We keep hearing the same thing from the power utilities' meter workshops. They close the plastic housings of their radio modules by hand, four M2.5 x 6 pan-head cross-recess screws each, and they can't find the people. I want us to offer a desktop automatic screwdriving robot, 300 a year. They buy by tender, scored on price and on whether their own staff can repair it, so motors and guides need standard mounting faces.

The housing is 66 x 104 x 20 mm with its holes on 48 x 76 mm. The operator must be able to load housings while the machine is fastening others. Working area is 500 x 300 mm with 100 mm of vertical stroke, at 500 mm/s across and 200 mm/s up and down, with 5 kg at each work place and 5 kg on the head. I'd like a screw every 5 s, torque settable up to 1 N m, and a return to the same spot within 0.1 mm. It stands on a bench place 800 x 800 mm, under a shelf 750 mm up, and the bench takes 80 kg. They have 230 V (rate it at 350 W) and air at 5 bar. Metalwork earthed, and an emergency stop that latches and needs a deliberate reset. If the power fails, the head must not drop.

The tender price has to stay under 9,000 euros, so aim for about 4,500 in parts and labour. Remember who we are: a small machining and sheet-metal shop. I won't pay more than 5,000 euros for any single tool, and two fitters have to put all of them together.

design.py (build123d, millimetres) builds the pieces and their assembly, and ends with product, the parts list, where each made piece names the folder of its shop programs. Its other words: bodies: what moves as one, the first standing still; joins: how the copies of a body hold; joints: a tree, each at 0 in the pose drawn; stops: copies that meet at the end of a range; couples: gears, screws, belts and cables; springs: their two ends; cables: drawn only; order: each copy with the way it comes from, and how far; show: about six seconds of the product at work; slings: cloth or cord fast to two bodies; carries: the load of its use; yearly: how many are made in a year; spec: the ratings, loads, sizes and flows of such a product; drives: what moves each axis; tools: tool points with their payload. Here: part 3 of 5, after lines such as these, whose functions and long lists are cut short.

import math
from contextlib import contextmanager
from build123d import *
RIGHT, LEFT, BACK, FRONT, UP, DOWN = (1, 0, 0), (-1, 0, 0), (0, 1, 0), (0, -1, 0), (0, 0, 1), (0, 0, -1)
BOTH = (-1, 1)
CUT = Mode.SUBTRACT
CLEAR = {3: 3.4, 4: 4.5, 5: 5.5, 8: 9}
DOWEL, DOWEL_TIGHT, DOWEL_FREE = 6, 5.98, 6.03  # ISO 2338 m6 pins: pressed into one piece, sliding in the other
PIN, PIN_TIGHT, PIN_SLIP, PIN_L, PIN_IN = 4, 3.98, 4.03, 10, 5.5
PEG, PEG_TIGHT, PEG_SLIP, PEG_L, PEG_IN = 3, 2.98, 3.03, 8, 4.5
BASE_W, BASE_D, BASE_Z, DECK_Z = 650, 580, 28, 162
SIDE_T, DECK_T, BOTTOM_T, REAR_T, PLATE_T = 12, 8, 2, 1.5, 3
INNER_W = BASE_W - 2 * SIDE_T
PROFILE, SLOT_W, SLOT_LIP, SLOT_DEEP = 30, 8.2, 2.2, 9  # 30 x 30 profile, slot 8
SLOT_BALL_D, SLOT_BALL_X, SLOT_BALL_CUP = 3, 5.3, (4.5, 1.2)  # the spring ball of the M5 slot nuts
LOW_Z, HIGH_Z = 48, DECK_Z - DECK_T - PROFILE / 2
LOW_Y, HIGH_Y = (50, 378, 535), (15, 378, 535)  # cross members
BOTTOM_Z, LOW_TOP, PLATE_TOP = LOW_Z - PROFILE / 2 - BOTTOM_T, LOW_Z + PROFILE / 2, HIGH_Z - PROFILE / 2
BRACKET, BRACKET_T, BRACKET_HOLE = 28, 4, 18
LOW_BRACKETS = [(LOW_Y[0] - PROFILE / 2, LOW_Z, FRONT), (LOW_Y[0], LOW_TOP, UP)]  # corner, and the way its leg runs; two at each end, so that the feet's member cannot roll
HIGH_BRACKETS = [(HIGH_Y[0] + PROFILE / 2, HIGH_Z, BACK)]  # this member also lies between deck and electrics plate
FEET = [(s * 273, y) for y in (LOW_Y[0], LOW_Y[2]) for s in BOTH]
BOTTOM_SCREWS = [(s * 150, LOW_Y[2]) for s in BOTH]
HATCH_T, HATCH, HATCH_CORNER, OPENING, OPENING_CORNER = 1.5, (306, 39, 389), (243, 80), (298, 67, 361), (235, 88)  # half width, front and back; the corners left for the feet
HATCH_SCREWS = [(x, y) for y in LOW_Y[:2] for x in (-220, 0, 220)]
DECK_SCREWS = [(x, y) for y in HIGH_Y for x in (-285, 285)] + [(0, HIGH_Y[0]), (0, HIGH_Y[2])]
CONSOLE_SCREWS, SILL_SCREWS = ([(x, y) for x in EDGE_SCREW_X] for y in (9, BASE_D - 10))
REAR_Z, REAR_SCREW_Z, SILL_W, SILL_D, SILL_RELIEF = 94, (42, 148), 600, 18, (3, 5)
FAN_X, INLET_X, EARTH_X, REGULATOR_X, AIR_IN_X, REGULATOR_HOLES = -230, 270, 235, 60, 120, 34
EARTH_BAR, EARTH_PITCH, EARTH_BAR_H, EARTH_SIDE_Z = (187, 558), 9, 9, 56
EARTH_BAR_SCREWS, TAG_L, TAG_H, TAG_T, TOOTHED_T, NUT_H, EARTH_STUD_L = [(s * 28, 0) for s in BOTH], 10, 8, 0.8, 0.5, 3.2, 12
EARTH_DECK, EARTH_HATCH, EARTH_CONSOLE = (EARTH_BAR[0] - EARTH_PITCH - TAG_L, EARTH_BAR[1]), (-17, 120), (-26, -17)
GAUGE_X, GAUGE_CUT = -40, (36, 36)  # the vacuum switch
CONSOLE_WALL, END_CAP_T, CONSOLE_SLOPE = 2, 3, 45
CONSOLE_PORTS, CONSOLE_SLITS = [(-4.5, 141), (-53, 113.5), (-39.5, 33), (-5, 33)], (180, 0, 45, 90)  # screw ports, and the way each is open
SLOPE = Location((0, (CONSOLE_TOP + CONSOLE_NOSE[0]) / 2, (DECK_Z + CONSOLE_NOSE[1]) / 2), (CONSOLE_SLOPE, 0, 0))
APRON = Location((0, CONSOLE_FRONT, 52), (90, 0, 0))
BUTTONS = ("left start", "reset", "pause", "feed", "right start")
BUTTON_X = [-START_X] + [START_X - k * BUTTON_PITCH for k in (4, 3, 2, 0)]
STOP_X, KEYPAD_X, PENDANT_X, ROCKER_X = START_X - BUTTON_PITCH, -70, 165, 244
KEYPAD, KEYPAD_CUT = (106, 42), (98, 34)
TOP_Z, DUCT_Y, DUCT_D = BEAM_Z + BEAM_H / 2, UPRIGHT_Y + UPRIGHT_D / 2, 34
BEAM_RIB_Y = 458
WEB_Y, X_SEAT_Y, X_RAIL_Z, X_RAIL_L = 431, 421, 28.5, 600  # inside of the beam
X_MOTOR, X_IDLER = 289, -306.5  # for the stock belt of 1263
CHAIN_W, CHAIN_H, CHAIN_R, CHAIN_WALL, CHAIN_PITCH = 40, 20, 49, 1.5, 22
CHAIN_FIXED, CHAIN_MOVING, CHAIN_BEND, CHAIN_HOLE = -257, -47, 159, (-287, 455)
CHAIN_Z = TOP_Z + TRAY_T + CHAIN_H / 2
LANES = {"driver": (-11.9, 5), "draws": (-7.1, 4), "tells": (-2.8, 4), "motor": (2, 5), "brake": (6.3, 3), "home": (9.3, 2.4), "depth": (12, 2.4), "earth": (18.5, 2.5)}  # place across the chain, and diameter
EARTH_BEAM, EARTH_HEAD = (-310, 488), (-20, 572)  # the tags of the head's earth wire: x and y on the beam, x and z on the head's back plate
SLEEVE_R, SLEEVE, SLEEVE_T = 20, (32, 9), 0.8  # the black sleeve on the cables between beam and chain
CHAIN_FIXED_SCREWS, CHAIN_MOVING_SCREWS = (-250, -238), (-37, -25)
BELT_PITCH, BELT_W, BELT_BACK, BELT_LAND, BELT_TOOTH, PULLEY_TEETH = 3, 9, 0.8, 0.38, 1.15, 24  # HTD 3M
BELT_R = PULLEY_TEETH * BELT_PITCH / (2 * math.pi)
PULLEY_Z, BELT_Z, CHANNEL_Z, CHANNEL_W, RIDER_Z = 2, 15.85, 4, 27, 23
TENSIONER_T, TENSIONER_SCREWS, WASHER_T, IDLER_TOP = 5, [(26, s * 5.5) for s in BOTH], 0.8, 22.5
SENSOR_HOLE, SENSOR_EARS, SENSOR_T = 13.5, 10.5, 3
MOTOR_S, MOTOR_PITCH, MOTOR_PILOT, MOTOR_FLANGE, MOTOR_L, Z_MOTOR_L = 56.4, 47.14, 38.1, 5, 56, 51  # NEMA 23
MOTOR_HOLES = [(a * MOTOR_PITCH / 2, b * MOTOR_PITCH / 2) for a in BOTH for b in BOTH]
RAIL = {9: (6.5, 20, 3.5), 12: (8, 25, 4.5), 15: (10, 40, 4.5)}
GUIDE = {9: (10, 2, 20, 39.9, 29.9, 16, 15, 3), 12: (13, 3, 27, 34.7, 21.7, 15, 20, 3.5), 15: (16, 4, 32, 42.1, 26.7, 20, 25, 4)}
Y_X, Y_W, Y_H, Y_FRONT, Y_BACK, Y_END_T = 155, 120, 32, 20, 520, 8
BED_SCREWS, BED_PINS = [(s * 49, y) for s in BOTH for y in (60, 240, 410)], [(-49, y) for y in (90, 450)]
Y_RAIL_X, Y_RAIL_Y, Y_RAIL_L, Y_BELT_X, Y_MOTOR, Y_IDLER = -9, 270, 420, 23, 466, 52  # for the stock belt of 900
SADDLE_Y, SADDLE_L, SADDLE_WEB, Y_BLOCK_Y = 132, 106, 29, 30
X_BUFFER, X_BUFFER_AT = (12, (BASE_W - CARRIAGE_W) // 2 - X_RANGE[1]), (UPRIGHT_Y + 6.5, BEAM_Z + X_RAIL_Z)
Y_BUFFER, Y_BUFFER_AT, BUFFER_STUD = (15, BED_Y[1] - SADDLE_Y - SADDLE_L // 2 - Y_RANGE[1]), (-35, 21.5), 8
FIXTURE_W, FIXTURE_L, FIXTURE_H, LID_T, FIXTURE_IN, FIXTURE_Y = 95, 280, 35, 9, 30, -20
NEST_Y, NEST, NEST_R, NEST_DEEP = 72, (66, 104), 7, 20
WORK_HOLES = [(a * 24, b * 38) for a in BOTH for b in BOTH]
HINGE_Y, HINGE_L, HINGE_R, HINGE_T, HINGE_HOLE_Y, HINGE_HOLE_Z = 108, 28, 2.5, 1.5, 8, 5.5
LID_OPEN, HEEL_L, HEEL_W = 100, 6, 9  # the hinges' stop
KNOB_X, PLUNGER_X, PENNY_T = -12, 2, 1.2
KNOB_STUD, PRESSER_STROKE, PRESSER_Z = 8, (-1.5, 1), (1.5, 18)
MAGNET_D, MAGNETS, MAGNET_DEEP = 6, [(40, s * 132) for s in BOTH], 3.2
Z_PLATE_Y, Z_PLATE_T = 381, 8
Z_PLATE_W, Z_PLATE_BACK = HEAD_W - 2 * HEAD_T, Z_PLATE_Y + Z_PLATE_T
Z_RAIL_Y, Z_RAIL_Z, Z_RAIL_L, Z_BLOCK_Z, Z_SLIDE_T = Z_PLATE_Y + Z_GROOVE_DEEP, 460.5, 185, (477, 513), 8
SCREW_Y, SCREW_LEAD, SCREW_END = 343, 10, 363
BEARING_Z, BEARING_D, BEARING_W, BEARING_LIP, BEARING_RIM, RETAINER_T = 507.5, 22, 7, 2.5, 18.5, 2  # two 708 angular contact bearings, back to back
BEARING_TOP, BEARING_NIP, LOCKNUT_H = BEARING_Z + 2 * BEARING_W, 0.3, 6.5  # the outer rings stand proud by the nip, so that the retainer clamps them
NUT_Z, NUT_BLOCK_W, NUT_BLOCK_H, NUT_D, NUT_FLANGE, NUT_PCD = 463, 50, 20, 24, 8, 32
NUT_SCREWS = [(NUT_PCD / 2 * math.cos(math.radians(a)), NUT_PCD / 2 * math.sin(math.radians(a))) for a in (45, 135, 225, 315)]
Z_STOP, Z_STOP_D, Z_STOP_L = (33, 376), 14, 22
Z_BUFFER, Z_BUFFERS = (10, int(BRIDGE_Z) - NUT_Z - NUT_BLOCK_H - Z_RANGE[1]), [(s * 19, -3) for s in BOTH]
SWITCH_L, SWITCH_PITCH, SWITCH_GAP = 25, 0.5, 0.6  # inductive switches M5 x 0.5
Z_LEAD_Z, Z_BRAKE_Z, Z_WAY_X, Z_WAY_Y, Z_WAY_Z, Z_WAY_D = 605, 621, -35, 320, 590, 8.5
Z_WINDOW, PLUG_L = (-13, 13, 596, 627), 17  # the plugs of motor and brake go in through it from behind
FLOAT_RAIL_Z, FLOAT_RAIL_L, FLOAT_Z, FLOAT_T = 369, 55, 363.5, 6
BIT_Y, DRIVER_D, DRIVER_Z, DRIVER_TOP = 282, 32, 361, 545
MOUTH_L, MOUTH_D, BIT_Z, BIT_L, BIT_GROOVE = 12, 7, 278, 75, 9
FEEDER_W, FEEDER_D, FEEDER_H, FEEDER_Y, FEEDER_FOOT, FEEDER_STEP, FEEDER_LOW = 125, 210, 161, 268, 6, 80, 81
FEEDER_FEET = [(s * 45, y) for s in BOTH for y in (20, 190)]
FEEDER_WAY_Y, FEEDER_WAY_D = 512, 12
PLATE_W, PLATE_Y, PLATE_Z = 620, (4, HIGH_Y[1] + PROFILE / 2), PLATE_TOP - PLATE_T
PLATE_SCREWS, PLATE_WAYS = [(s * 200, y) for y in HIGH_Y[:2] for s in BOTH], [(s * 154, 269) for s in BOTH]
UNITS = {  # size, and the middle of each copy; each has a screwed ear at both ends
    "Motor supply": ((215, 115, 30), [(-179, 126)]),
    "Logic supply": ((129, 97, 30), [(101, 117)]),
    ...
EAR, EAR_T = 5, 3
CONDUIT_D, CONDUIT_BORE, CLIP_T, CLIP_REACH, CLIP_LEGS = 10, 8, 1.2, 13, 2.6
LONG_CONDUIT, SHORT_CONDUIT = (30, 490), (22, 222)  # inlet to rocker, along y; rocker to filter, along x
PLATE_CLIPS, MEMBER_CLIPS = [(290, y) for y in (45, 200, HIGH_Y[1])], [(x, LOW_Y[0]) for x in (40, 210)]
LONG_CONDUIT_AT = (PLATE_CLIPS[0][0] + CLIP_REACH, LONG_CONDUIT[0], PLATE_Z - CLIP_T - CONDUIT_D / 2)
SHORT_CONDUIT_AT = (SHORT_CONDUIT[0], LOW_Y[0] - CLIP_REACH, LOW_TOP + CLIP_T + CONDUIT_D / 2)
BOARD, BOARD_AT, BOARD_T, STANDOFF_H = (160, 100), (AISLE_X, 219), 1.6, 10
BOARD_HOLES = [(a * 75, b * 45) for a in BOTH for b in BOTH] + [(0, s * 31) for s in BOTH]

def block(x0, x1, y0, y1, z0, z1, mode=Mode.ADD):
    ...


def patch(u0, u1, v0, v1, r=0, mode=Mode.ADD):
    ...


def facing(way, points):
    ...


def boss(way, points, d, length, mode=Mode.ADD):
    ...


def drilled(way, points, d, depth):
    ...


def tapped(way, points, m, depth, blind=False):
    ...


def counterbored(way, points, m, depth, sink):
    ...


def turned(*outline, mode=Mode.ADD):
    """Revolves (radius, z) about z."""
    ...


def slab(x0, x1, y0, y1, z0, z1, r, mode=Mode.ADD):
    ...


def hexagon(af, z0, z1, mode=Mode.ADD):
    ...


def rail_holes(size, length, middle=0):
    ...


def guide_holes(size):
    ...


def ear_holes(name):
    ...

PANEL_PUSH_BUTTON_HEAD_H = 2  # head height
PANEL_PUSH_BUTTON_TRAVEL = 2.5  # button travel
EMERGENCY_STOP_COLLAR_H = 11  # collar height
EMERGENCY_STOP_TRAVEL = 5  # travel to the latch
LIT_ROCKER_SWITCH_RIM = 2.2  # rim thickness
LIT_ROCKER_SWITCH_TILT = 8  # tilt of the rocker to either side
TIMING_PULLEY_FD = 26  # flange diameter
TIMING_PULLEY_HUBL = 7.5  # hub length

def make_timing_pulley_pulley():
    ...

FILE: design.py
def make_lock_nut(m=4, af=7, steel=NUT_H, high=5):
    with BuildPart() as nut:
        hexagon(af, 0, steel)
        turned((0, steel), (0.47 * af, steel), (0.4 * af, high), (0, high))
        drilled(UP, [(0, 0)], m, high)
    return nut.part


def make_idler_nut():
    return make_lock_nut(5, 8, 4.7, 6.2)


def plain_ring(bore, d, high):
    with BuildPart() as ring:
        boss(UP, [(0, 0)], d, high)
        drilled(UP, [(0, 0)], bore, high)
    return ring.part


def make_washer():
    return plain_ring(4.3, 9, WASHER_T)


def make_feeder_washer():
    return plain_ring(5.3, 10, 1)


def make_toothed_washer():
    return plain_ring(4.3, 8, TOOTHED_T)


def make_clinch_nut():
    with BuildPart() as nut:
        turned((2, -0.9), (2.7, -0.9), (2.7, 0), (3.95, 0), (3.95, 2), (2, 2))
    return nut.part


def make_standoff():
    with BuildPart() as standoff:
        turned((1.5, 0), (2.1, 0), (2.1, STANDOFF_H), (1.5, STANDOFF_H))
    return standoff.part


def make_earth_stud():
    with BuildPart() as stud:
        turned((0, 0), (2, 0), (2, EARTH_STUD_L - 0.5), (1.5, EARTH_STUD_L), (0, EARTH_STUD_L))
    return stud.part


def parallel_pin(d, length):
    r, end = d / 2, d / 10
    with BuildPart() as pin:
        turned((0, 0), (r - end, 0), (r, end), (r, length - end), (r - end, length), (0, length))
    return pin.part


def make_dowel():
    return parallel_pin(DOWEL, 14)


def make_locating_pin():
    return parallel_pin(PIN, PIN_L)


def make_holder_pin():
    return parallel_pin(PEG, PEG_L)


def sliding_nut(m):
    with BuildPart() as nut:
        with BuildSketch(Plane.YZ):
            Polygon((0, -4.7), (5.4, -4.7), (7.8, -2.3), (7.8, 0), (3.9, 0), (3.9, 1.5), (0, 1.5), align=None)
            mirror(about=Plane.YZ)
        extrude(amount=8, both=True)
        drilled(DOWN, [(0, 0, 1.5)], m, 7)
    return nut.part


def make_slot_nut():
    """Its ball presses on the slot's floor, so that the nuts behind the bottom panel keep their places while the hatch is off."""
    with BuildPart() as nut:
        add(sliding_nut(5))
        boss(DOWN, [(SLOT_BALL_X, 0, nut.part.bounding_box().min.Z)], *SLOT_BALL_CUP)
        with Locations((SLOT_BALL_X, 0, SLOT_LIP - SLOT_DEEP + SLOT_BALL_D / 2)):
            Sphere(SLOT_BALL_D / 2)
    return nut.part


def make_foot_nut():
    return sliding_nut(8)


def make_clip_nut():
    return sliding_nut(4)


def make_corner_bracket():
    with BuildPart() as bracket:
        with BuildSketch():
            Polygon((0, 0), (BRACKET, 0), (BRACKET, BRACKET_T), (BRACKET_T, BRACKET), (0, BRACKET), align=None)
        extrude(amount=10, both=True)
        block(BRACKET_T, BRACKET, BRACKET_T, BRACKET, -7.5, 7.5, CUT)
        drilled(BACK, [(BRACKET_HOLE, 0)], CLEAR[5], BRACKET_T)
        drilled(RIGHT, [(0, BRACKET_HOLE)], CLEAR[5], BRACKET_T)
    return bracket.part


def make_foot():
    with BuildPart() as foot:
        turned((0, 4), (28, 4), (28, 13), (25, 17), (12, 20), (12, BOTTOM_Z), (4, BOTTOM_Z), (4, BOTTOM_Z + 9.2), (3.2, BOTTOM_Z + 10), (0, BOTTOM_Z + 10))
        hexagon(27, 21, 27)
    return foot.part


def make_foot_pad():
    with BuildPart() as pad:
        turned((0, 0), (25, 0), (26.5, 1.5), (26.5, 4), (0, 4))
    return pad.part


def stud_buffer(d, high):
    r = d / 2
    with BuildPart() as buffer:
        turned((0, -BUFFER_STUD), (1.5, -BUFFER_STUD), (2, 0.5 - BUFFER_STUD), (2, 0), (r, 0), (r, high - 0.5), (r - 0.5, high), (0, high))
    return buffer.part


def make_x_buffer():
    return stud_buffer(*X_BUFFER)


def make_y_buffer():
    return stud_buffer(*Y_BUFFER)


def make_z_buffer():
    return stud_buffer(*Z_BUFFER)


def make_stop_sleeve():
    return plain_ring(8.1, Z_STOP_D, Z_STOP_L)


def make_grommet():
    with BuildPart() as grommet:
        turned((3.5, -2), (7, -2), (7, 0), (5, 0), (5, REAR_T), (7, REAR_T), (7, REAR_T + 2), (3.5, REAR_T + 2))
    return grommet.part


def sleeve_grommet(d, length):
    r = d / 2
    with BuildPart() as sleeve:
        turned((r - 1, -length), (r - 0.4, -length), (r, 0.6 - length), (r, 0), (r + 1.5, 0), (r + 1.5, 1.2), (r - 0.4, 1.2), (r - 1, 0.6))
    return sleeve.part


def make_duct_grommet():
    return sleeve_grommet(DUCT_D, 6)


def make_lead_grommet():
    return sleeve_grommet(Z_WAY_D, Z_PLATE_T)


def make_deck_grommet():
    return sleeve_grommet(FEEDER_WAY_D, DECK_T)


def make_earth_tag():
    with BuildPart() as tag:
        boss(UP, [(0, 0)], 8, TAG_T)
        block(0, TAG_L, -2, 2, 0, TAG_T)
        boss(UP, [(TAG_L, 0)], 4, TAG_H)
        drilled(UP, [(0, 0)], 4.3, TAG_T)
    return tag.part


def make_earth_bar():
    """The wires go in from above; their clamping screws look to the rear."""
    with BuildPart() as bar:
        block(-33, 33, -4, 4, 0, EARTH_BAR_H)
        boss(BACK, [(k * EARTH_PITCH, 4, 5) for k in range(-2, 3)], 6, 3)
        tapped(UP, EARTH_BAR_SCREWS, 4, EARTH_BAR_H)
    return bar.part


# Bought: guides and drives


def rail_section(size, play=0):
    w, h = size / 2 + play, RAIL[size][0]
    with BuildSketch() as section:
        Polygon((0, 0), (w, 0), (w, 0.48 * h - play), (w - 1, 0.6 * h - play), (w - 1, 0.68 * h - play), (w, 0.8 * h - play), (w, h + play), (0, h + play), align=None)
        mirror(about=Plane.YZ)
    return Plane.YZ * section.sketch


def rail(size, length):
    high, _, sink = RAIL[size]
    with BuildPart() as bar:
        extrude(rail_section(size), length / 2, both=True)
        counterbored(DOWN, [(x, 0, high) for x in rail_holes(size, length)], 3, high, sink)
    return bar.part


def guide_block(size):
    top, under, wide, long, steel, _, _, deep = GUIDE[size]
    with BuildPart() as guide:
        block(-steel / 2, steel / 2, -wide / 2, wide / 2, under, top)
        block(-long / 2, long / 2, 0.4 - wide / 2, wide / 2 - 0.4, under, top - 0.5)  # end caps with their wipers
        extrude(rail_section(size, 0.02), long, both=True, mode=CUT)
        tapped(DOWN, [(x, y, top) for x, y in guide_holes(size)], 3, deep)
    return guide.part


def make_x_rail():
    return rail(12, X_RAIL_L)


def make_y_rail():
    return rail(15, Y_RAIL_L)


def make_z_rail():
    return rail(12, Z_RAIL_L)


def make_float_rail():
    return rail(9, FLOAT_RAIL_L)


def make_guide_block_9():
    return guide_block(9)


def make_guide_block_12():
    return guide_block(12)


def make_guide_block_15():
    return guide_block(15)


def make_motor(length=MOTOR_L):
    """The flange lies on z = 0; the keyed socket looks along +x."""
    s = MOTOR_S / 2
    with BuildPart() as motor:
        slab(-s, s, -s, s, -MOTOR_FLANGE, 0, 4)
        with BuildSketch():
            Rectangle(MOTOR_S, MOTOR_S)
            with GridLocations(MOTOR_S, MOTOR_S, 2, 2):
                RectangleRounded(19, 19, 4.8, mode=CUT)
        extrude(amount=-length)
        boss(UP, [(0, 0)], MOTOR_PILOT, 1.6)
        block(s, s + 5, -8, 8, 4 - length, 12 - length)
        drilled(DOWN, MOTOR_HOLES, 4.8, MOTOR_FLANGE)
        turned((0, 7.95 - length), (4.03, 7.95 - length), (4.03, 13.95 - length), (18.1, 13.95 - length), (18.1, -9.95), (4.03, -9.95), (4.03, 2), (0, 2), mode=CUT)
    return motor.part


def make_motor_rotor(length=MOTOR_L):
    with BuildPart() as rotor:
        turned((0, 8 - length), (4, 8 - length), (4, 14 - length), (18, 14 - length), (18, -10), (4, -10), (4, 20.5), (3.5, 21), (0, 21))
        block(3.5, 5, -4, 4, 3, 21, CUT)
    return rotor.part


def make_motor_encoder():
    with BuildPart() as encoder:
        with BuildSketch(Plane.XY.offset(-MOTOR_L)) as outline:
            Rectangle(MOTOR_S - 2, MOTOR_S - 2)
            chamfer(outline.vertices(), 14)
        extrude(amount=-13)
        block(0, MOTOR_S / 2 + 5, -7, 7, -MOTOR_L - 10, -MOTOR_L - 3)
    return encoder.part


def make_z_motor():
    return make_motor(Z_MOTOR_L)


def make_z_motor_rotor():
    return make_motor_rotor(Z_MOTOR_L)


def make_z_brake():
    with BuildPart() as brake:
        boss(DOWN, [(0, 0, -Z_MOTOR_L)], 52, 23)
        block(0, MOTOR_S / 2 + 5, -5, 5, -Z_MOTOR_L - 11, -Z_MOTOR_L - 5)
    return brake.part


def plug_shell(w, h):
    """It is pushed 4 mm over a socket of w x h whose face lies on y = 0."""
    with BuildPart() as shell:
        block(-w / 2 - 1.2, w / 2 + 1.2, -4, PLUG_L, -h / 2 - 1.2, h / 2 + 1.2)
        chamfer(shell.edges().group_by(Axis.Y)[-1], 1)
        block(-w / 2, w / 2, -4, 0, -h / 2, h / 2, CUT)
    return shell.part


def make_motor_plug():
    return plug_shell(16, 8)


def make_brake_plug():
    return plug_shell(10, 6)


def belt(u0, u1):
    """An endless belt round pulleys at x = u0 and u1; a tooth of its upper run lies at x = 0."""
    run, wrap = u1 - u0, math.pi * BELT_R

    def spot(s, depth):
        half, s = divmod((s - u0) % (2 * (run + wrap)), run + wrap)
        turn, r = max(s - run, 0) / BELT_R, BELT_R - BELT_LAND - depth
        x, y = min(s, run) - run / 2 + r * math.sin(turn), r * math.cos(turn)
        return (u0 + u1) / 2 + (-x if half else x), -y if half else y

    tooth = [(-0.95, 0), (-0.4, BELT_TOOTH), (0.4, BELT_TOOTH), (0.95, 0)]
    with BuildPart() as loop:
        with BuildSketch(Plane.XY.offset(BELT_Z - BELT_W / 2)):
            with Locations(((u0 + u1) / 2, 0)):
                SlotCenterToCenter(run, 2 * (BELT_R + BELT_BACK))
            Polygon(*[spot(k * BELT_PITCH + s, depth) for k in range(round(2 * (run + wrap) / BELT_PITCH)) for s, depth in tooth][::-1], align=None, mode=CUT)
        extrude(amount=BELT_W)
    return loop.part


def make_x_belt():
    return belt(X_IDLER, X_MOTOR)


def make_y_belt():
    return belt(SADDLE_Y - Y_MOTOR, SADDLE_Y - Y_IDLER)


def make_idler_wheel():
    with BuildPart() as wheel:
        with Locations((0, 0, PULLEY_Z)):
            add(make_timing_pulley_pulley())
        drilled(UP, [(0, 0)], TIMING_PULLEY_FD, PULLEY_Z + TIMING_PULLEY_HUBL)
        turned((0, 0), (8, 0), (8, BELT_Z - 1), (6.5, BELT_Z - 1), (6.5, BELT_Z + 1), (8, BELT_Z + 1), (8, 30), (0, 30), mode=CUT)
    return wheel.part


def make_idler_bearings():
    z0, r = CHANNEL_Z + TENSIONER_T, 7.97
    with BuildPart() as bearings:
        turned((2.55, z0), (4.2, z0), (4.2, IDLER_TOP), (2.55, IDLER_TOP))
        for s in BOTH:
            turned((3, BELT_Z + s * 1.03), (r, BELT_Z + s * 1.03), (r, BELT_Z + s * 6), (3, BELT_Z + s * 6))
    return bearings.part


def make_limit_switch():
    with BuildPart() as switch:
        slab(-3.5, 3.5, -SENSOR_EARS - 3.5, SENSOR_EARS + 3.5, -SENSOR_T, 0, 3)
        block(-2.5, 2.5, -6, 6, -SENSOR_T - 4, 9)
        block(-3, 3, -2.5, 2.5, 1, 9, CUT)
        drilled(DOWN, [(0, s * SENSOR_EARS) for s in BOTH], 3.2, SENSOR_T)
    return switch.part


def make_inductive_switch():
    with BuildPart() as switch:
        turned((0, 0), (2.2, 0), (2.5, 0.3), (2.5, SWITCH_L - 3), (2, SWITCH_L - 3), (2, SWITCH_L), (0, SWITCH_L))
    return switch.part


def make_switch_nut():
    with BuildPart() as nut:
        hexagon(7, 0, 2.5)
        drilled(UP, [(0, 0)], 5, 2.5)
    return nut.part


def make_ball_screw():
    """Its shoulder lies on z = 0."""
    end, top = SCREW_END - BEARING_Z, 2 * BEARING_W
    with BuildPart() as screw:
        turned((0, end), (5.5, end), (6, end + 0.5), (6, -2), (5.3, -2), (5.3, 0), (4, 0), (4, top + LOCKNUT_H), (3, top + LOCKNUT_H), (3, top + 17), (2.5, top + 17.5), (0, top + 17.5))
    return screw.part


def make_ball_nut():
    with BuildPart() as nut:
        with BuildSketch():
            Circle(20)
            Rectangle(40, 30, mode=Mode.INTERSECT)
        extrude(amount=-NUT_FLANGE)
        boss(UP, [(0, 0)], NUT_D, NUT_BLOCK_H)
        drilled(DOWN, [(0, 0, NUT_BLOCK_H)], 12.06, NUT_BLOCK_H + NUT_FLANGE)
        drilled(DOWN, NUT_SCREWS, CLEAR[4], NUT_FLANGE)
    return nut.part


def make_bearing_inner_ring():
    with BuildPart() as ring:
        turned((4, 0), (6.2, 0), (6.2, BEARING_W), (4, BEARING_W))
    return ring.part


def make_bearing_outer_ring():
    r, w = BEARING_D / 2, BEARING_W
    with BuildPart() as ring:
        turned((6.23, 0.3), (9, 0.3), (9, 0), (r, 0), (r, w), (9, w), (9, w - 0.3), (6.23, w - 0.3))
    return ring.part


def make_bearing_locknut():
    with BuildPart() as nut:
        boss(UP, [(0, 0)], 11.5, 2.2)
        slab(-7, 7, -7, 7, 2.2, LOCKNUT_H, 2)
        drilled(UP, [(0, 0)], 8, LOCKNUT_H)
        drilled(BACK, [(0, -7, 4.3)], 1.7, 1.5)  # the socket of its locking screw
    return nut.part


def make_coupling():
    with BuildPart() as coupling:
        turned((3, 0), (10, 0), (10, 8), (7, 8), (7, 9), (10, 9), (10, 16), (7, 16), (7, 17), (10, 17), (10, 25), (4, 25), (4, 12.5), (3, 12.5))
        for z in (4, 21):  # the two slit hubs with their screws
            block(-11, 0, -0.4, 0.4, z - 4, z + 4, CUT)
            drilled(BACK, [(-6.8, 3, z)], 5, 10)
            boss(BACK, [(-6.8, -3, z)], 2.5, 6)
            boss(BACK, [(-6.8, 3, z)], 4.5, 2.5)
    return coupling.part


def make_cable_chain():
    """The origin is the middle of the bend."""
    low, high, r, h, w = CHAIN_BEND - CHAIN_FIXED, CHAIN_BEND - CHAIN_MOVING, CHAIN_R, CHAIN_H / 2, CHAIN_W / 2

    def link(s):
        turn = min(max(s, 0), math.pi * r) / r
        beyond = s - turn * r
        return Location((r * math.sin(turn) + beyond * math.cos(turn), -r * math.cos(turn)), math.degrees(turn))

    pivots = [k * CHAIN_PITCH for k in range(-int((low - 25) // CHAIN_PITCH), int((math.pi * r + high - 25) // CHAIN_PITCH) + 1)]
    with BuildSketch() as side:
        Circle(r + h)
        Circle(r - h, mode=CUT)
        patch(-2 * r, 0, -2 * r, 2 * r, mode=CUT)
        patch(-low, 0, -r - h, h - r)
        patch(-high, 0, r - h, r + h)
        with Locations(*[link(s) for s in pivots]):
            with Locations((0, h), (0, -h)):
                Rectangle(1.6, 11, mode=CUT)
            Circle(2.2, mode=CUT)
    with BuildSketch() as bars:
        with Locations(*[link(s + CHAIN_PITCH / 2) for s in pivots[:-1]]):
            with Locations((0, h - 1.2), (0, 1.2 - h)):
                Rectangle(13, CHAIN_WALL)
        patch(-low, 26 - low, -r - h, CHAIN_WALL - r - h)
        patch(-high, 30 - high, r + h - CHAIN_WALL, r + h)
    with BuildPart() as chain:
        for s in BOTH:
            extrude(Plane.XZ.offset(s * (w - CHAIN_WALL / 2)) * side.sketch, CHAIN_WALL / 2, both=True)
        extrude(Plane.XZ.offset(CHAIN_WALL - w) * bars.sketch, CHAIN_W - 2 * CHAIN_WALL, dir=FRONT)
        lanes = [(CHAIN_HOLE[1] - BEAM_RIB_Y + y, d) for y, d in LANES.values()]
        for x, z in ((-low, -r), (-high, r)):
            block(x, x + 2, -w, w, z - h, z + h)
            block(x, x + 2, lanes[0][0], lanes[-1][0], z - 0.8, z + 0.8, CUT)
            for y, d in lanes:
                drilled(RIGHT, [(x, y, z)], d, 2)
        drilled(UP, [(x - CHAIN_BEND, 0, -r - h) for x in CHAIN_FIXED_SCREWS], CLEAR[4], CHAIN_WALL)
        drilled(DOWN, [(x - CHAIN_BEND, 0, r + h) for x in CHAIN_MOVING_SCREWS], CLEAR[4], CHAIN_WALL)
    return chain.part


def make_cable_sleeve():
    """The origin is where the cables' run up through the beam meets their run along the chain."""
    (w, h), end = SLEEVE, CHAIN_FIXED - CHAIN_HOLE[0]
    with BuildSketch(Plane.YZ.offset(SLEEVE_R)) as section:
        RectangleRounded(w, h, 3)
        offset(amount=-SLEEVE_T, mode=CUT)
    with BuildPart() as sleeve:
        revolve(section.sketch, Axis((SLEEVE_R, 0, -SLEEVE_R), FRONT), 90)
        extrude(section.sketch, end - SLEEVE_R)
        split(bisect_by=Plane.XY.offset(TOP_Z + 1.2 - CHAIN_Z))
    return sleeve.part


# Bought: the screwdriver


def make_driver_body():
    r, top = DRIVER_D / 2, DRIVER_TOP - DRIVER_Z
    with BuildPart() as body:
        turned((5.53, 0), (r, 0), (r, 118), (r - 0.5, 118), (r - 0.5, 119), (r, 119), (r, top - 2), (r - 2, top), (0, top), (0, 14.05), (8.03, 14.05), (8.03, 7.95), (5.53, 7.95))
    return body.part


def make_driver_torque_ring():
    with BuildPart() as ring:
        turned((5.6, -15), (9, -15), (12, -12), (12, 0), (5.6, 0))
    return ring.part


def make_driver_plug():
    with BuildPart() as plug:
        turned((0, 0), (8, 0), (8, 9), (6.5, 9), (6.5, 20), (4, 26), (0, 26))
    return plug.part


def make_driver_spindle():
    top = BIT_Z + BIT_L - DRIVER_Z
    with BuildPart() as spindle:
        turned((2, -24), (5.5, -24), (5.5, 8), (8, 8), (8, 14), (0, 14), (0, top), (2, top))
        block(0.5, 2.5, -2.5, 2.5, top - 5, top)  # drives the bit's flat
        with Locations((-2.3, 0, top - BIT_GROOVE)):
            Sphere(0.75)  # the chuck's ball
    return spindle.part


def make_bit():
    """4 mm round shank with a flat; cross recess no. 1."""
    with BuildPart() as bit:
        turned((0, 0), (0.6, 0), (2, 3), *[(r, BIT_L - BIT_GROOVE + z) for r, z in ((2, -0.8), (1.5, -0.8), (1.5, 0.8), (2, 0.8))], (2, BIT_L), (0, BIT_L))
        block(0.5, 2.5, -2.5, 2.5, BIT_L - 5.2, BIT_L, CUT)
        for a in BOTH:
            for b in BOTH:
                block(a * 0.35, a * 3, b * 0.35, b * 3, 0, 4, CUT)
    return bit.part


TIED_TUBE, TIED_LEAD = (-12.8, -12.8), (12.2, 12.2)


def make_cable_tie():
    with BuildPart() as tie:
        for grow, mode in ((1, Mode.ADD), (0, CUT)):
            boss(UP, [(0, 0)], DRIVER_D + 2 * grow, 3.6, mode)
            boss(UP, [TIED_TUBE], 5 + 2 * grow, 3.6, mode)
            boss(UP, [TIED_LEAD], 3.2 + 2 * grow, 3.6, mode)
    return tie.part


# Bought: the screw feeder, from the middle of its front edge

FEEDER_TRACK, FEEDER_SHAFT, FEEDER_SHANK = 13, (6, 14), 3  # the circle that the screws ride on; the separator's shaft; room for their shanks
FEEDER_DISC = (0, BIT_Y - FEEDER_Y + FEEDER_TRACK)
HOPPER = (-55, 55, FEEDER_STEP + 4, 180, 50)

FEEDER_SIDE_X, FEEDER_SIDE_SCREWS = FEEDER_W / 2 - 3, [(10, 16), (10, FEEDER_LOW - 11), (FEEDER_D - 10, 16), (FEEDER_D - 10, FEEDER_H - 11), (170, FEEDER_H - 11), (FEEDER_STEP + 10, 117)]
FEEDER_RAIL_SCREW, FEEDER_SENSOR_SCREWS, FEEDER_TAP = (-13.5, 62), [(s * 21, 10) for s in BOTH], 8
FEEDER_TOP_SCREWS = [FEEDER_RAIL_SCREW, *FEEDER_SENSOR_SCREWS]


def feeder_outline():
    with BuildSketch() as outline:
        Polygon((0, FEEDER_FOOT), (FEEDER_D, FEEDER_FOOT), (FEEDER_D, FEEDER_H), (FEEDER_STEP, FEEDER_H), (FEEDER_STEP, FEEDER_LOW), (0, FEEDER_LOW), align=None)
        fillet(outline.vertices().filter_by(lambda v: v.Y > FEEDER_FOOT + 1), 4)
    return outline.sketch


def make_feeder_housing():
    with BuildPart() as housing:
        extrude(Plane.YZ * feeder_outline(), FEEDER_SIDE_X, both=True)
        for s in BOTH:
            tapped((-s, 0, 0), [(s * FEEDER_SIDE_X, y, z) for y, z in FEEDER_SIDE_SCREWS], 3, FEEDER_TAP)
        tapped(DOWN, [(x, y, FEEDER_LOW) for x, y in FEEDER_TOP_SCREWS], 3, FEEDER_TAP)
        boss(UP, FEEDER_FEET, 16, FEEDER_FOOT)
        tapped(UP, FEEDER_FEET, 4, 10)
        block(*HOPPER, FEEDER_H, CUT)
        block(-18, 18, FEEDER_STEP - 5, FEEDER_STEP + 5, FEEDER_LOW, FEEDER_LOW + 18, CUT)
        block(-15, 15, 0, 8, FEEDER_LOW - 30, FEEDER_LOW, CUT)
        block(-4, 4, FEEDER_DISC[1] + 15, FEEDER_STEP + 5, FEEDER_LOW - 18, FEEDER_LOW, CUT)
        with BuildSketch(Plane.XY.offset(FEEDER_LOW)):  # the shanks pass from the rails into a ring groove under the separator
            with Locations(FEEDER_DISC):
                Circle(FEEDER_TRACK + FEEDER_SHANK / 2)
                Circle(FEEDER_TRACK - FEEDER_SHANK / 2, mode=CUT)
                patch(-FEEDER_SHANK / 2, FEEDER_SHANK / 2, FEEDER_TRACK, 2 * FEEDER_TRACK)
        extrude(amount=-15, mode=CUT)
        drilled(DOWN, [(*FEEDER_DISC, FEEDER_LOW)], FEEDER_SHAFT[0] + 0.06, FEEDER_SHAFT[1] + 0.05)
        boss(BACK, [(0, FEEDER_D, 30)], 12, 8)
    return housing.part


def make_feeder_side():
    with BuildPart() as side:
        extrude(Plane.YZ * feeder_outline(), 1.5, both=True)
        drilled(RIGHT, [(-1.5, y, z) for y, z in FEEDER_SIDE_SCREWS], CLEAR[3], 3)
    return side.part


def make_feeder_lid():
    with BuildPart() as lid:
        slab(HOPPER[0] - 3, HOPPER[1] + 3, HOPPER[2], HOPPER[3] + 3, FEEDER_H, FEEDER_H + 2, 3)
        boss(UP, [(0, HOPPER[2] + 12, FEEDER_H + 2)], 9, 6)
    return lid.part


def make_feeder_rail():
    """The two rails that the screws hang between, the hold-down plate over them, and the brush."""
    start, top = FEEDER_DISC[1] + 15.5, FEEDER_LOW + 2
    with BuildPart() as track:
        block(-4, 4, start, HOPPER[3], FEEDER_LOW - 18, top)
        block(-1.4, 1.4, start, HOPPER[3], FEEDER_LOW - 15, top, CUT)
        block(-17, -10, start + 8, FEEDER_STEP, FEEDER_LOW, top + 14)
        block(-17, 3, start + 8, FEEDER_STEP, top + 3.5, top + 14)
        boss(BACK, [(0, HOPPER[2], top + 35)], 6, 60)
        block(-2, 2, HOPPER[2] + 15, HOPPER[2] + 55, top + 3, top + 35)
        drilled(UP, [(*FEEDER_RAIL_SCREW, FEEDER_LOW)], CLEAR[3], 16)
    return track.part


def make_feeder_separator():
    """The feeder's own motor turns it a quarter turn for each screw, from the rails' end round to the pick point."""
    with BuildPart() as disc:
        with BuildSketch(Plane.XY.offset(FEEDER_LOW + 2)):
            with Locations(FEEDER_DISC):
                Circle(FEEDER_TRACK + 2)
                with PolarLocations(FEEDER_TRACK + 2, 4):
                    SlotCenterToCenter(4, 2.7, mode=CUT)
        extrude(amount=-1.9)
        boss(DOWN, [(*FEEDER_DISC, FEEDER_LOW + 2)], FEEDER_SHAFT[0], FEEDER_SHAFT[1] + 2)
    return disc.part


def make_feeder_sensor():
    with BuildPart() as sensor:
        block(-15, 15, 3, 8, FEEDER_LOW - 30, FEEDER_LOW)
        block(-4, 4, 3, 6, FEEDER_LOW - 24, FEEDER_LOW, CUT)
        for s in BOTH:
            block(s * 12, s * 26, 4, 16, FEEDER_LOW, FEEDER_LOW + 4)
        drilled(UP, [(x, y, FEEDER_LOW) for x, y in FEEDER_SENSOR_SCREWS], CLEAR[3], 4)
    return sensor.part


# Bought: fittings of the fixtures


def hinge_leaf(side, knuckles):
    with BuildPart() as leaf:
        block(HINGE_R - HINGE_T, HINGE_R, -HINGE_L / 2, HINGE_L / 2, side * (HINGE_R + 0.1), side * LID_T)
        for y0, y1 in knuckles:
            boss(BACK, [(0, y0, 0)], 2 * HINGE_R - 0.1, y1 - y0)
            block(HINGE_R - HINGE_T, HINGE_R - 0.1, y0, y1, 0, side * (HINGE_R + 1))
        drilled(RIGHT, [(0, s * HINGE_HOLE_Y, side * HINGE_HOLE_Z) for s in BOTH], 3.2, HINGE_R)
        boss(BACK, [(0, -HINGE_L / 2, 0)], 2 if side < 0 else 2.06, HINGE_L, Mode.ADD if side < 0 else CUT)
    return leaf.part


def make_hinge_fixed_leaf():
    return hinge_leaf(-1, [(-HINGE_L / 2, -7), (7, HINGE_L / 2)])


def make_hinge_lid_leaf():
    """Its heel lands flat on the fixed leaf, with the lid just past upright."""
    with BuildPart() as leaf:
        add(hinge_leaf(1, [(-6.95, 6.95)]))
        with Locations(Rot(0, LID_OPEN, 0)):
            block(HINGE_R - 2 * HINGE_T, HINGE_R - HINGE_T, -HEEL_W / 2, HEEL_W / 2, -HEEL_L, -HINGE_T)
    return leaf.part


def make_lid_knob():
    with BuildPart() as knob:
        turned((0, -KNOB_STUD), (2, -KNOB_STUD), (2, 0), (3, 0), (3.5, 3), (3.5, 11), (2.5, 12), (0, 12))
    return knob.part


def make_knob_washer():
    return plain_ring(4.3, 16, PENNY_T)


def make_presser_pin():
    low, high = PRESSER_Z
    with BuildPart() as pin:
        turned((1.23, low), (2, low), (2, high), (1.5, high + 1), (1.23, high + 1))
    return pin.part


def make_presser_tip():
    head = PRESSER_Z[1] + 1 - PRESSER_STROKE[0]
    with BuildPart() as tip:
        turned((0, 0), (1.2, 0), (1.2, head), (1.5, head), (1.5, 26), (0, 26))
    return tip.part


def make_presser_nut():
    with BuildPart() as nut:
        hexagon(7, 0, 2)
        drilled(UP, [(0, 0)], 4, 2)
    return nut.part


def make_magnet():
    with BuildPart() as magnet:
        boss(UP, [(0, 0)], MAGNET_D, 3)
        chamfer(magnet.edges().filter_by(GeomType.CIRCLE), 0.2)
    return magnet.part


def make_workpiece():
    with BuildPart() as work:
        slab(0.1 - NEST[0] / 2, NEST[0] / 2 - 0.1, 0.1 - NEST[1] / 2, NEST[1] / 2 - 0.1, 0, NEST_DEEP, NEST_R)
        drilled(DOWN, [(x, y, NEST_DEEP) for x, y in WORK_HOLES], 5.5, 2.5)
        drilled(DOWN, [(x, y, NEST_DEEP) for x, y in WORK_HOLES], 2.1, 12)
    return work.part


# Bought: electrics and air

TERMINAL_H, SUPPLY_TERMINAL_H, CASE_DEEP, LINK_T = 8, 20, 18, 0.8
FILTER_TERMINAL_X, FILTER_POLE_Y, FILTER_WELL = 14, 5, 4
LINK_X, WAY_PITCH = {"live": -15, "neutral": 15}, 10


def snap_in_case(rim, cut, panel):
    (w, h), (cw, ch) = rim, cut
    with BuildPart() as case:
        slab(-w / 2, w / 2, -h / 2, h / 2, 0, 1.5, 2)
        slab(0.2 - cw / 2, cw / 2 - 0.2, 0.2 - ch / 2, ch / 2 - 0.2, -CASE_DEEP, 0, 3.5)
        for s in BOTH:  # spring clips
            block(s * (cw / 2 - 3), s * cw, -6, 6, -CASE_DEEP, -0.2, CUT)
            with BuildSketch(Plane.XZ):
                Polygon(*[(s * (cw / 2 + u), z) for u, z in ((-3.5, -CASE_DEEP), (-0.8, -CASE_DEEP), (0.6, -panel), (-0.6, -panel), (-1.8, 2 - CASE_DEEP), (-3.5, 2 - CASE_DEEP))], align=None)
            extrude(amount=5, both=True)
    return case.part


def make_keypad_case():
    return snap_in_case(KEYPAD, KEYPAD_CUT, CONSOLE_WALL)


def make_keypad_display():
    with BuildPart() as display:
        slab(-47, -14, 2, 16, 1.5, 2, 1)
    return display.part


def make_keypad_foil():
    with BuildPart() as foil:
        slab(-9, 33, -17, 17, 1.5, 1.8, 2)
        for x, y in ((-1, 0), (6, 10), (6, -10), (13, 0), (25, 9), (25, -9)):
            slab(x - 4, x + 4, y - 3.5, y + 3.5, 1.8, 2.4, 1.5)
    return foil.part


def make_keypad_keys():
    with BuildPart() as keys:
        for x, y in ((-42, -10), (-31, -10), (-20, -10), (43, 7), (43, -8)):
            slab(x - 4.5, x + 4.5, y - 4, y + 4, 1.5, 2.4, 1.5)
    return keys.part


def supply(name, end):
    l, w, h = UNITS[name][0]
    with BuildPart() as case:
        add(eared(name))
        block(end * (l / 2 - 17), end * l / 2, -w / 2, w / 2, 8, h, CUT)
        block(end * (l / 2 - 15), end * (l / 2 - 2), -36, 36, 8, SUPPLY_TERMINAL_H)  # screw terminals
        for k in range(-4, 5):
            block(end * (10 - l / 2), end * (l / 2 - 27), 9 * k - 1.5, 9 * k + 1.5, h - 1, h, CUT)
    return case.part


def make_motor_supply():
    return supply("Motor supply", -1)


def make_logic_supply():
    return supply("Logic supply", 1)


def eared(name, terminals=(), ports=()):
    """A case with two ears; terminal rows (x0, x1, y) and push-in ports (x) stand on top."""
    l, w, h = UNITS[name][0]
    ear = min(w / 2 - 2, 36)
    with BuildPart() as case:
        slab(-l / 2, l / 2, -w / 2, w / 2, 0, h, 1.5)
        slab(-l / 2 - 2 * EAR, l / 2 + 2 * EAR, -ear, ear, 0, EAR_T, 2)
        drilled(UP, [(s * (l / 2 + EAR), 0) for s in BOTH], CLEAR[3], EAR_T)
        for x0, x1, y in terminals:
            block(x0, x1, y - 5, y + 5, h, h + TERMINAL_H)
        for x in ports:
            boss(UP, [(x, 0, h)], 11, TERMINAL_H)
    return case.part


def make_stepper_drive():
    l, w, h = UNITS["Stepper drive"][0]
    with BuildPart() as drive:
        add(eared("Stepper drive", [(-40, -8, -28), (8, 40, -28)]))
        block(-35, 35, w / 2, w / 2 + TERMINAL_H, 12, 26)  # plugs for motor and encoder
        for k in range(6):
            block(-l / 2, l / 2, 8 * k - 14, 8 * k - 10, h - 6, h, CUT)
    return drive.part


def make_driver_power_unit():
    return eared("Driver power unit", [(-45, 45, -20), (-45, 45, 20)])


def make_safety_relay():
    return eared("Safety relay", [(-42, 42, -26), (-42, 42, 26)])


def make_contactor():
    return eared("Contactor", [(-26, 26, -16), (-26, 26, 16)])


def make_mains_filter():
    high = UNITS["Mains filter"][0][2]
    with BuildPart() as case:
        add(eared("Mains filter"))
        block(-FILTER_TERMINAL_X - 6, FILTER_TERMINAL_X + 6, -11, 11, high - FILTER_WELL, high, CUT)
    return case.part


def make_mains_filter_pole():
    with BuildPart() as pole:
        block(-FILTER_TERMINAL_X, FILTER_TERMINAL_X, -1, 1, 0, LINK_T)
        boss(UP, [(s * FILTER_TERMINAL_X, 0) for s in BOTH], 4, TERMINAL_H)
    return pole.part


def make_mains_filter_terminals():
    pole = make_mains_filter_pole()
    with BuildPart() as terminals:
        block(-FILTER_TERMINAL_X - 6, FILTER_TERMINAL_X + 6, -11, 11, -FILTER_WELL, TERMINAL_H - 0.5)
        with Locations(*[(0, s * FILTER_POLE_Y) for s in BOTH]):
            add(pole, mode=CUT)
    return terminals.part


def terminal_row(name, count):
    return eared(name, [(x - 4, x + 4, 0) for x in (WAY_PITCH * (k - (count - 1) / 2) for k in range(count))])


def make_terminal_strip():
    return terminal_row("Terminal strip", 6)


def make_distribution_block():
    return terminal_row("Distribution block", 6)


def make_plate_earth_bar():
    return terminal_row("Plate earth bar", 5)


def make_terminal_link():
    """Joins three ways: one link for live, one for neutral."""
    with BuildPart() as link:
        slab(-WAY_PITCH - 3, WAY_PITCH + 3, -4, 4, 0, LINK_T, 1)
        boss(UP, [(k * WAY_PITCH, 0, LINK_T) for k in (-1, 0, 1)], 5.5, 1)
    return link.part


def make_long_conduit():
    return plain_ring(CONDUIT_BORE, CONDUIT_D, LONG_CONDUIT[1] - LONG_CONDUIT[0])


def make_short_conduit():
    return plain_ring(CONDUIT_BORE, CONDUIT_D, SHORT_CONDUIT[1] - SHORT_CONDUIT[0])


def make_conduit_clip():
    """A P-clip, drawn closed: its screw stands at the origin, and the conduit runs along y at +x."""
    r = CONDUIT_D / 2 + CLIP_T
    with BuildPart() as clip:
        with BuildSketch(Plane.XZ):
            patch(-5, CLIP_REACH, 0, CLIP_LEGS)
            with Locations((CLIP_REACH, r)):
                Circle(r)
                Circle(CONDUIT_D / 2, mode=CUT)
            patch(-5, CLIP_REACH, CLIP_T + 0.1, CLIP_LEGS - CLIP_T, mode=CUT)
        extrude(amount=5, both=True)
        drilled(UP, [(0, 0)], 4.4, CLIP_LEGS)
    return clip.part


def make_vacuum_valve():
    return eared("Vacuum valve", [(16, 28, 0)], (-2, -20))


def make_ejector():
    return eared("Ejector", ports=(-14, 14))


def make_vacuum_switch():
    with BuildPart() as switch:
        add(snap_in_case((42, 42), GAUGE_CUT, REAR_T))
        slab(-13, 13, 0, 14, 1, 1.5, 1, CUT)
        boss(UP, [(x, -9, 1.5) for x in (-10, 0, 10)], 6, 1)
        boss(DOWN, [(7, 0, -CASE_DEEP)], 11, TERMINAL_H)
        block(-12, -4, -5, 5, -CASE_DEEP - TERMINAL_H, -CASE_DEEP)
    return switch.part


def make_filter_regulator():
    """On its bracket; y runs out from the panel."""
    with BuildPart() as unit:
        block(-REGULATOR_HOLES - 7, REGULATOR_HOLES + 7, 0, 2, 12, 28)
        drilled(BACK, [(s * REGULATOR_HOLES, 0, 20) for s in BOTH], CLEAR[4], 2)
        block(-20, 20, 2, 42, -14, 18)
        boss(UP, [(0, 22, 18)], 28, 38)
        boss(DOWN, [(0, 22, -14)], 32, 46)
        boss(DOWN, [(0, 22, -60)], 8, 8)
        boss(RIGHT, [(-32, 26, 0)], 13, 64)
        boss(BACK, [(0, 42, 2)], 26, 8)
    return unit.part


# Assembly: every copy is listed once, at its step, with its place and the body that it moves with.
# On the moving axes, every screw, stud and set screw that has no lock nut goes in with medium-strength threadlocker.

PLACES, BODIES, JOINS, STEPS, SCREWS = {}, {"frame": []}, [], [[]], {}
JOINTS, STOPS, COUPLES, DRIVES = [], [], [], []
SCREW_KINDS = {"Cap": "ISO4762", "Button": "ISO7380", "Countersunk": "ISO10642", "Set": "ISO4026"}
HERE = Location()


def spot(frame, point):
    return tuple(round(v, 3) for v in (frame * Pos(*point)).position)


def heading(frame, way):
    return tuple(round(v, 4) for v in (frame * Pos(*way)).position - frame.position)


def copy(piece, place, body="frame"):
    PLACES.setdefault(piece, []).append(place)
    BODIES.setdefault(body, []).append(name := f"{piece}-{len(PLACES[piece])}")
    return name


def step(names, way, travel=60):
    STEPS[-1].append({"put": names, "from": list(way), "travel": travel})
    return names


def put(piece, places, way, body="frame", travel=60):
    return step([copy(piece, place, body) for place in (places if isinstance(places, list) else [places])], way, travel)


def screws(kind, m, length, way, points, body="frame", frame=HERE):
    """way points out of the holes; points lie under the heads."""
    SCREWS[name := f"{kind} screw M{m}x{length}"] = f"{SCREW_KINDS[kind]} M{m}x{length}"
    return put(name, [frame * place for place in facing(way, points)], heading(frame, way), body, length + 8)


def washered(washer, thick, length, way, points, frame=HERE):
    """M4 button screws, each on its washer; points lie on the work."""
    put(washer, [frame * place for place in facing(way, points)], heading(frame, way), travel=20)
    screws("Button", 4, length, way, [Vector(p) + Vector(way) * thick for p in points], frame=frame)


def earth(panel, sheet=0, kind="Button", body="frame"):
    """A ring tag on a toothed washer, with a screw of its own: tapped into a plate, or through a sheet with a nut. With no kind of screw it goes on the stud."""
    at = EARTHS[panel]
    out, top = heading(at, UP), at * Pos(0, 0, TOOTHED_T + TAG_T)
    if sheet and kind:
        screws(kind, 4, 8 if sheet < PLATE_T else 10, DOWN, [(0, 0, -sheet)], frame=at)
    put("Toothed washer", at, out, body, 20)
    put("Earth tag", at * Pos(0, 0, TOOTHED_T), out, body, 20)
    if sheet:
        put("Nut", top, out, travel=20)
    else:
        screws(kind, 4, 8, UP, [(0, 0, 0)], body, top)


EARTHS = {name: Plane(*place).location for name, place in {
    "inlet": ((EARTH_X, BASE_D, REAR_Z), UP, FRONT), "rear": ((EARTH_X, BASE_D - TOOTHED_T - TAG_T - NUT_H, REAR_Z), DOWN, FRONT),
    "deck": ((*EARTH_DECK, DECK_Z - DECK_T), RIGHT, DOWN),
    "left": ((-INNER_W / 2, EARTH_BAR[1], EARTH_SIDE_Z), DOWN, RIGHT), "right": ((INNER_W / 2, EARTH_BAR[1], EARTH_SIDE_Z), DOWN, LEFT),
    "hatch": ((*EARTH_HATCH, BOTTOM_Z), FRONT, UP), "console": ((*EARTH_CONSOLE, BOTTOM_Z), FRONT, UP),
    "beam": ((*EARTH_BEAM, TOP_Z), RIGHT, UP), "head": ((EARTH_HEAD[0], Z_PLATE_BACK, EARTH_HEAD[1]), UP, BACK)}.items()}
EARTH_BAR_AT = Pos(*EARTH_BAR, BOTTOM_Z + BOTTOM_T)


def join(names, other, how):
    JOINS.extend([name, other, how] for name in names)


def pins(into, way, points, body="frame", frame=HERE):
    """Locating pins, pressed in; way points out of the holes, and points lie at their mouths."""
    join(put("Locating pin", [frame * place * Pos(0, 0, -PIN_IN) for place in facing(way, points)], heading(frame, way), body, 20), into, "press")


def joint(name, kind, on, moves, at, axis, **more):
    JOINTS.append({"name": name, "type": kind, "on": on, "moves": moves, "at": list(at), "axis": list(axis), **more})


@contextmanager
def aside(name, way, travel=100):
    """What is put together on the bench and goes in as one."""
    STEPS.append([])
    yield
    steps = STEPS.pop()
    STEPS[-1].append({"group": name, "steps": steps})
    step(["@" + name], way, travel)


def cross_member(y, z, above=(), below=(), behind=(), feet=(), clips=()):
    lip, at = PROFILE / 2 - SLOT_LIP, Pos(0, y, z)
    with aside(f"member at {y} {z:g}", UP, 150):
        put("Cross member", at, UP)
        for turn, plain, others, other in ((0, above, clips, "Clip nut"), (180, below, feet, "Foot nut"), (-90 if z == HIGH_Z else 90, behind, (), None)):
            for x in sorted((*plain, *others)):
                put(other if x in others else "Slot nut", at * Rot(turn, 0, 0) * Pos(x, 0, lip), RIGHT, travel=INNER_W / 2 - x + 20)


def row(points, y):
    return [u for u, v in points if v == y]


BRACKET_NUTS = [s * (INNER_W / 2 - BRACKET_HOLE) for s in BOTH]


def upper_member(y):
    cross_member(y, HIGH_Z, row(DECK_SCREWS, y), row(PLATE_SCREWS, y), BRACKET_NUTS * (y == HIGH_Y[0]))


def fix_members(z, brackets):
    for s in BOTH:
        screws("Cap", 8, 20, (s, 0, 0), [(s * (BASE_W / 2 - 8), y, z) for y in LOW_Y[1:]])
        for *at, way in brackets:
            corner = Plane((s * INNER_W / 2, *at), (-s, 0, 0), Vector(-s, 0, 0).cross(Vector(way))).location
            put("Corner bracket", corner, way, travel=30)
            for length, out, under in ((12, BACK, (BRACKET_HOLE, BRACKET_T, 0)), (10, RIGHT, (BRACKET_T, BRACKET_HOLE, 0))):
                names = screws("Cap", 5, length, out, [under], frame=corner)
                STEPS[-1][-1] = {"put": names, "path": [[40 * v for v in heading(corner, out)], [0, -80, 0] if way == FRONT else [0, 0, 80]]}


def assemble_frame():
    put("Left side plate", Pos(-INNER_W / 2, 0, 0), LEFT)
    join(put("Duct grommet", facing(RIGHT, [(-INNER_W / 2, DUCT_Y, REAR_Z)]), RIGHT), "Left side plate-1", "press")
    for y in LOW_Y:
        corners = BRACKET_NUTS * (y == LOW_Y[0])
        cross_member(y, LOW_Z, corners, row(BOTTOM_SCREWS + HATCH_SCREWS, y), corners, row(FEET, y), row(MEMBER_CLIPS, y))
    put("Right side plate", Pos(INNER_W / 2, 0, 0), RIGHT)
    fix_members(LOW_Z, LOW_BRACKETS)
    earth("left")
    earth("right")
    conduit("Short conduit", SHORT_CONDUIT_AT, RIGHT, [(x, y, LOW_TOP) for x, y in MEMBER_CLIPS], FRONT, UP)
    assemble_electrics()
    upper_member(HIGH_Y[2])
    fix_members(HIGH_Z, HIGH_BRACKETS)
    with aside("bottom", DOWN):
        put("Bottom panel", Pos(0, 0, BOTTOM_Z), DOWN)
        join(put("Clinch nut", [Pos(x, y, BOTTOM_Z + BOTTOM_T) for x, y in CONSOLE_SCREWS + SILL_SCREWS], UP), "Bottom panel-1", "press")
        put("Earth bar", EARTH_BAR_AT, UP)
        washered("Toothed washer", TOOTHED_T, 8, DOWN, [(x, y, -BOTTOM_T) for x, y in EARTH_BAR_SCREWS], EARTH_BAR_AT)
    screws("Button", 5, 10, DOWN, [(x, y, BOTTOM_Z) for x, y in BOTTOM_SCREWS])
    for x, y in FEET:
        step([copy(piece, Pos(x, y, 0)) for piece in ("Foot", "Foot pad")], DOWN)
    assemble_console()
    with aside("deck", UP):
        put("Deck", Pos(0, 0, DECK_Z), UP)
        join(put("Deck grommet", Pos(0, FEEDER_WAY_Y, DECK_Z), UP), "Deck-1", "press")
        pins("Deck-1", UP, [(s * Y_X + x, y, DECK_Z) for s in BOTH for x, y in BED_PINS])
        earth("deck")
    screws("Countersunk", 5, 16, UP, [(x, y, DECK_Z) for x, y in DECK_SCREWS])


def assemble_hatch():
    with aside("hatch", DOWN):
        put("Bottom hatch", Pos(0, 0, BOTTOM_Z - HATCH_T), DOWN)
        earth("hatch", HATCH_T)
    screws("Button", 5, 10, DOWN, [(x, y, BOTTOM_Z - HATCH_T) for x, y in HATCH_SCREWS])


def conduit(name, start, along, points, reach, out):
    """Its clips stand on points, and reach over to it."""
    with aside(name.lower(), out):
        tube, = put(name, facing(along, [start]), out)
        for p in points[::-1]:
            join(put("Conduit clip", Plane(p, reach, out).location, tuple(-v for v in along), travel=round(math.dist(p, start)) + 20), tube, "clamp")
    washered("Washer", WASHER_T, 10, out, [Vector(p) + Vector(out) * CLIP_LEGS for p in points])


def hung(middle, under=0):
    return Location((*middle, PLATE_Z - under), (0, 180, 0))


BOARD_HUNG = hung(BOARD_AT, STANDOFF_H - PLATE_T)


def assemble_electrics():
    """Built and wired on the bench, on its two cross members."""
    with aside("electrics", UP, 150):
        put("Electrics plate", Pos(0, 0, PLATE_Z), UP)
        join(put("Standoff", [BOARD_HUNG * Pos(x, y, -STANDOFF_H) for x, y in BOARD_HOLES], UP), "Electrics plate-1", "press")
        join(put("Deck grommet", [Pos(x, y, PLATE_TOP) for x, y in PLATE_WAYS], UP), "Electrics plate-1", "press")
        for y in HIGH_Y[:2]:
            upper_member(y)
        screws("Button", 5, 10, DOWN, [(x, y, PLATE_Z) for x, y in PLATE_SCREWS])
        conduit("Long conduit", LONG_CONDUIT_AT, BACK, [(x, y, PLATE_Z) for x, y in PLATE_CLIPS], RIGHT, DOWN)
        for name, (size, middles) in UNITS.items():
            unit = put(name, [hung(middle) for middle in middles], DOWN)
            if name == "Mains filter":
                top = hung(middles[0], size[2])
                unit += [copy(name + " terminals", top)] + [copy(name + " pole", top * Pos(0, s * FILTER_POLE_Y)) for s in BOTH]
            if name == "Terminal strip":
                unit += [copy("Terminal link", hung(middles[0], size[2] + TERMINAL_H) * Pos(-x, 0)) for x in LINK_X.values()]
        screws("Button", 3, 6, DOWN, [(x, y, PLATE_Z - EAR_T) for name in UNITS for x, y in ear_holes(name)])
        put("Controller board", BOARD_HUNG, DOWN)
        screws("Button", 3, 6, UP, [(x, y, BOARD_T) for x, y in BOARD_HOLES], frame=BOARD_HUNG)


STOP_AT, ROCKER_AT = SLOPE * Pos(STOP_X, 0, 0) * Rot(0, 0, 90), APRON * Pos(ROCKER_X, 0, 0)
INLET_AT, GAUGE_AT = (Plane((x, BASE_D + REAR_T, REAR_Z), LEFT, BACK).location for x in (INLET_X, GAUGE_X))
FAN_AT = Plane((FAN_X, BASE_D, REAR_Z), UP, FRONT).location


def assemble_console():
    out, inward = heading(SLOPE, UP), heading(SLOPE, DOWN)
    with aside("console", FRONT):
        put("Console", HERE, FRONT)
        earth("console", BOTTOM_Z - BASE_Z)
        for name, x in zip(BUTTONS, BUTTON_X):
            step([copy("Panel push button body", SLOPE * Pos(x, 0, 0)), copy("Panel push button button", SLOPE * Pos(x, 0, 0), name)], out)
            joint(name, "slide", "frame", name, spot(SLOPE, (x, 0, PANEL_PUSH_BUTTON_HEAD_H)), inward, range=[0, PANEL_PUSH_BUTTON_TRAVEL])
        put("Panel push button nut", [SLOPE * Pos(x, 0, 0) for x in BUTTON_X], inward)
        step([copy("Emergency stop button body", STOP_AT), copy("Emergency stop button head", STOP_AT, "stop")], out)
        joint("stop", "slide", "frame", "stop", spot(STOP_AT, (0, 0, EMERGENCY_STOP_COLLAR_H)), inward, range=[0, EMERGENCY_STOP_TRAVEL])  # it latches, and a twist frees it
        put("Emergency stop button nut", STOP_AT, inward)
        put("Emergency stop button contacts", STOP_AT, inward)
        step([copy(piece, SLOPE * Pos(KEYPAD_X, 0, 0)) for piece in ("Keypad case", "Keypad display", "Keypad foil", "Keypad keys")], out)
        step([copy("Lit rocker switch housing", ROCKER_AT), copy("Lit rocker switch rocker", ROCKER_AT, "mains rocker")], FRONT)
        joint("mains rocker", "hinge", "frame", "mains rocker", spot(ROCKER_AT, (0, 0, LIT_ROCKER_SWITCH_RIM / 2)), UP, range=[0, 2 * LIT_ROCKER_SWITCH_TILT])
        join(["Keypad case-1", "Lit rocker switch housing-1"], "Console-1", "snap")
        socket = APRON * Pos(PENDANT_X, 0, -CONSOLE_WALL)
        step([copy("Gx aviation connector " + piece, socket) for piece in ("shell", "insert", "pins")], BACK)
        join(["Gx aviation connector insert-1"], "Gx aviation connector shell-1", "press")  # keyed and staked in by its maker
        put("Gx aviation connector nut", socket, FRONT)
        for s in BOTH:
            put("Console end cap", Pos(s * (BASE_W - END_CAP_T) / 2, 0, 0), (s, 0, 0))
            screws("Button", 4, 10, (s, 0, 0), [(s * BASE_W / 2, y, z) for y, z in CONSOLE_PORTS])
    screws("Button", 4, 8, DOWN, [(x, y, BASE_Z) for x, y in CONSOLE_SCREWS])
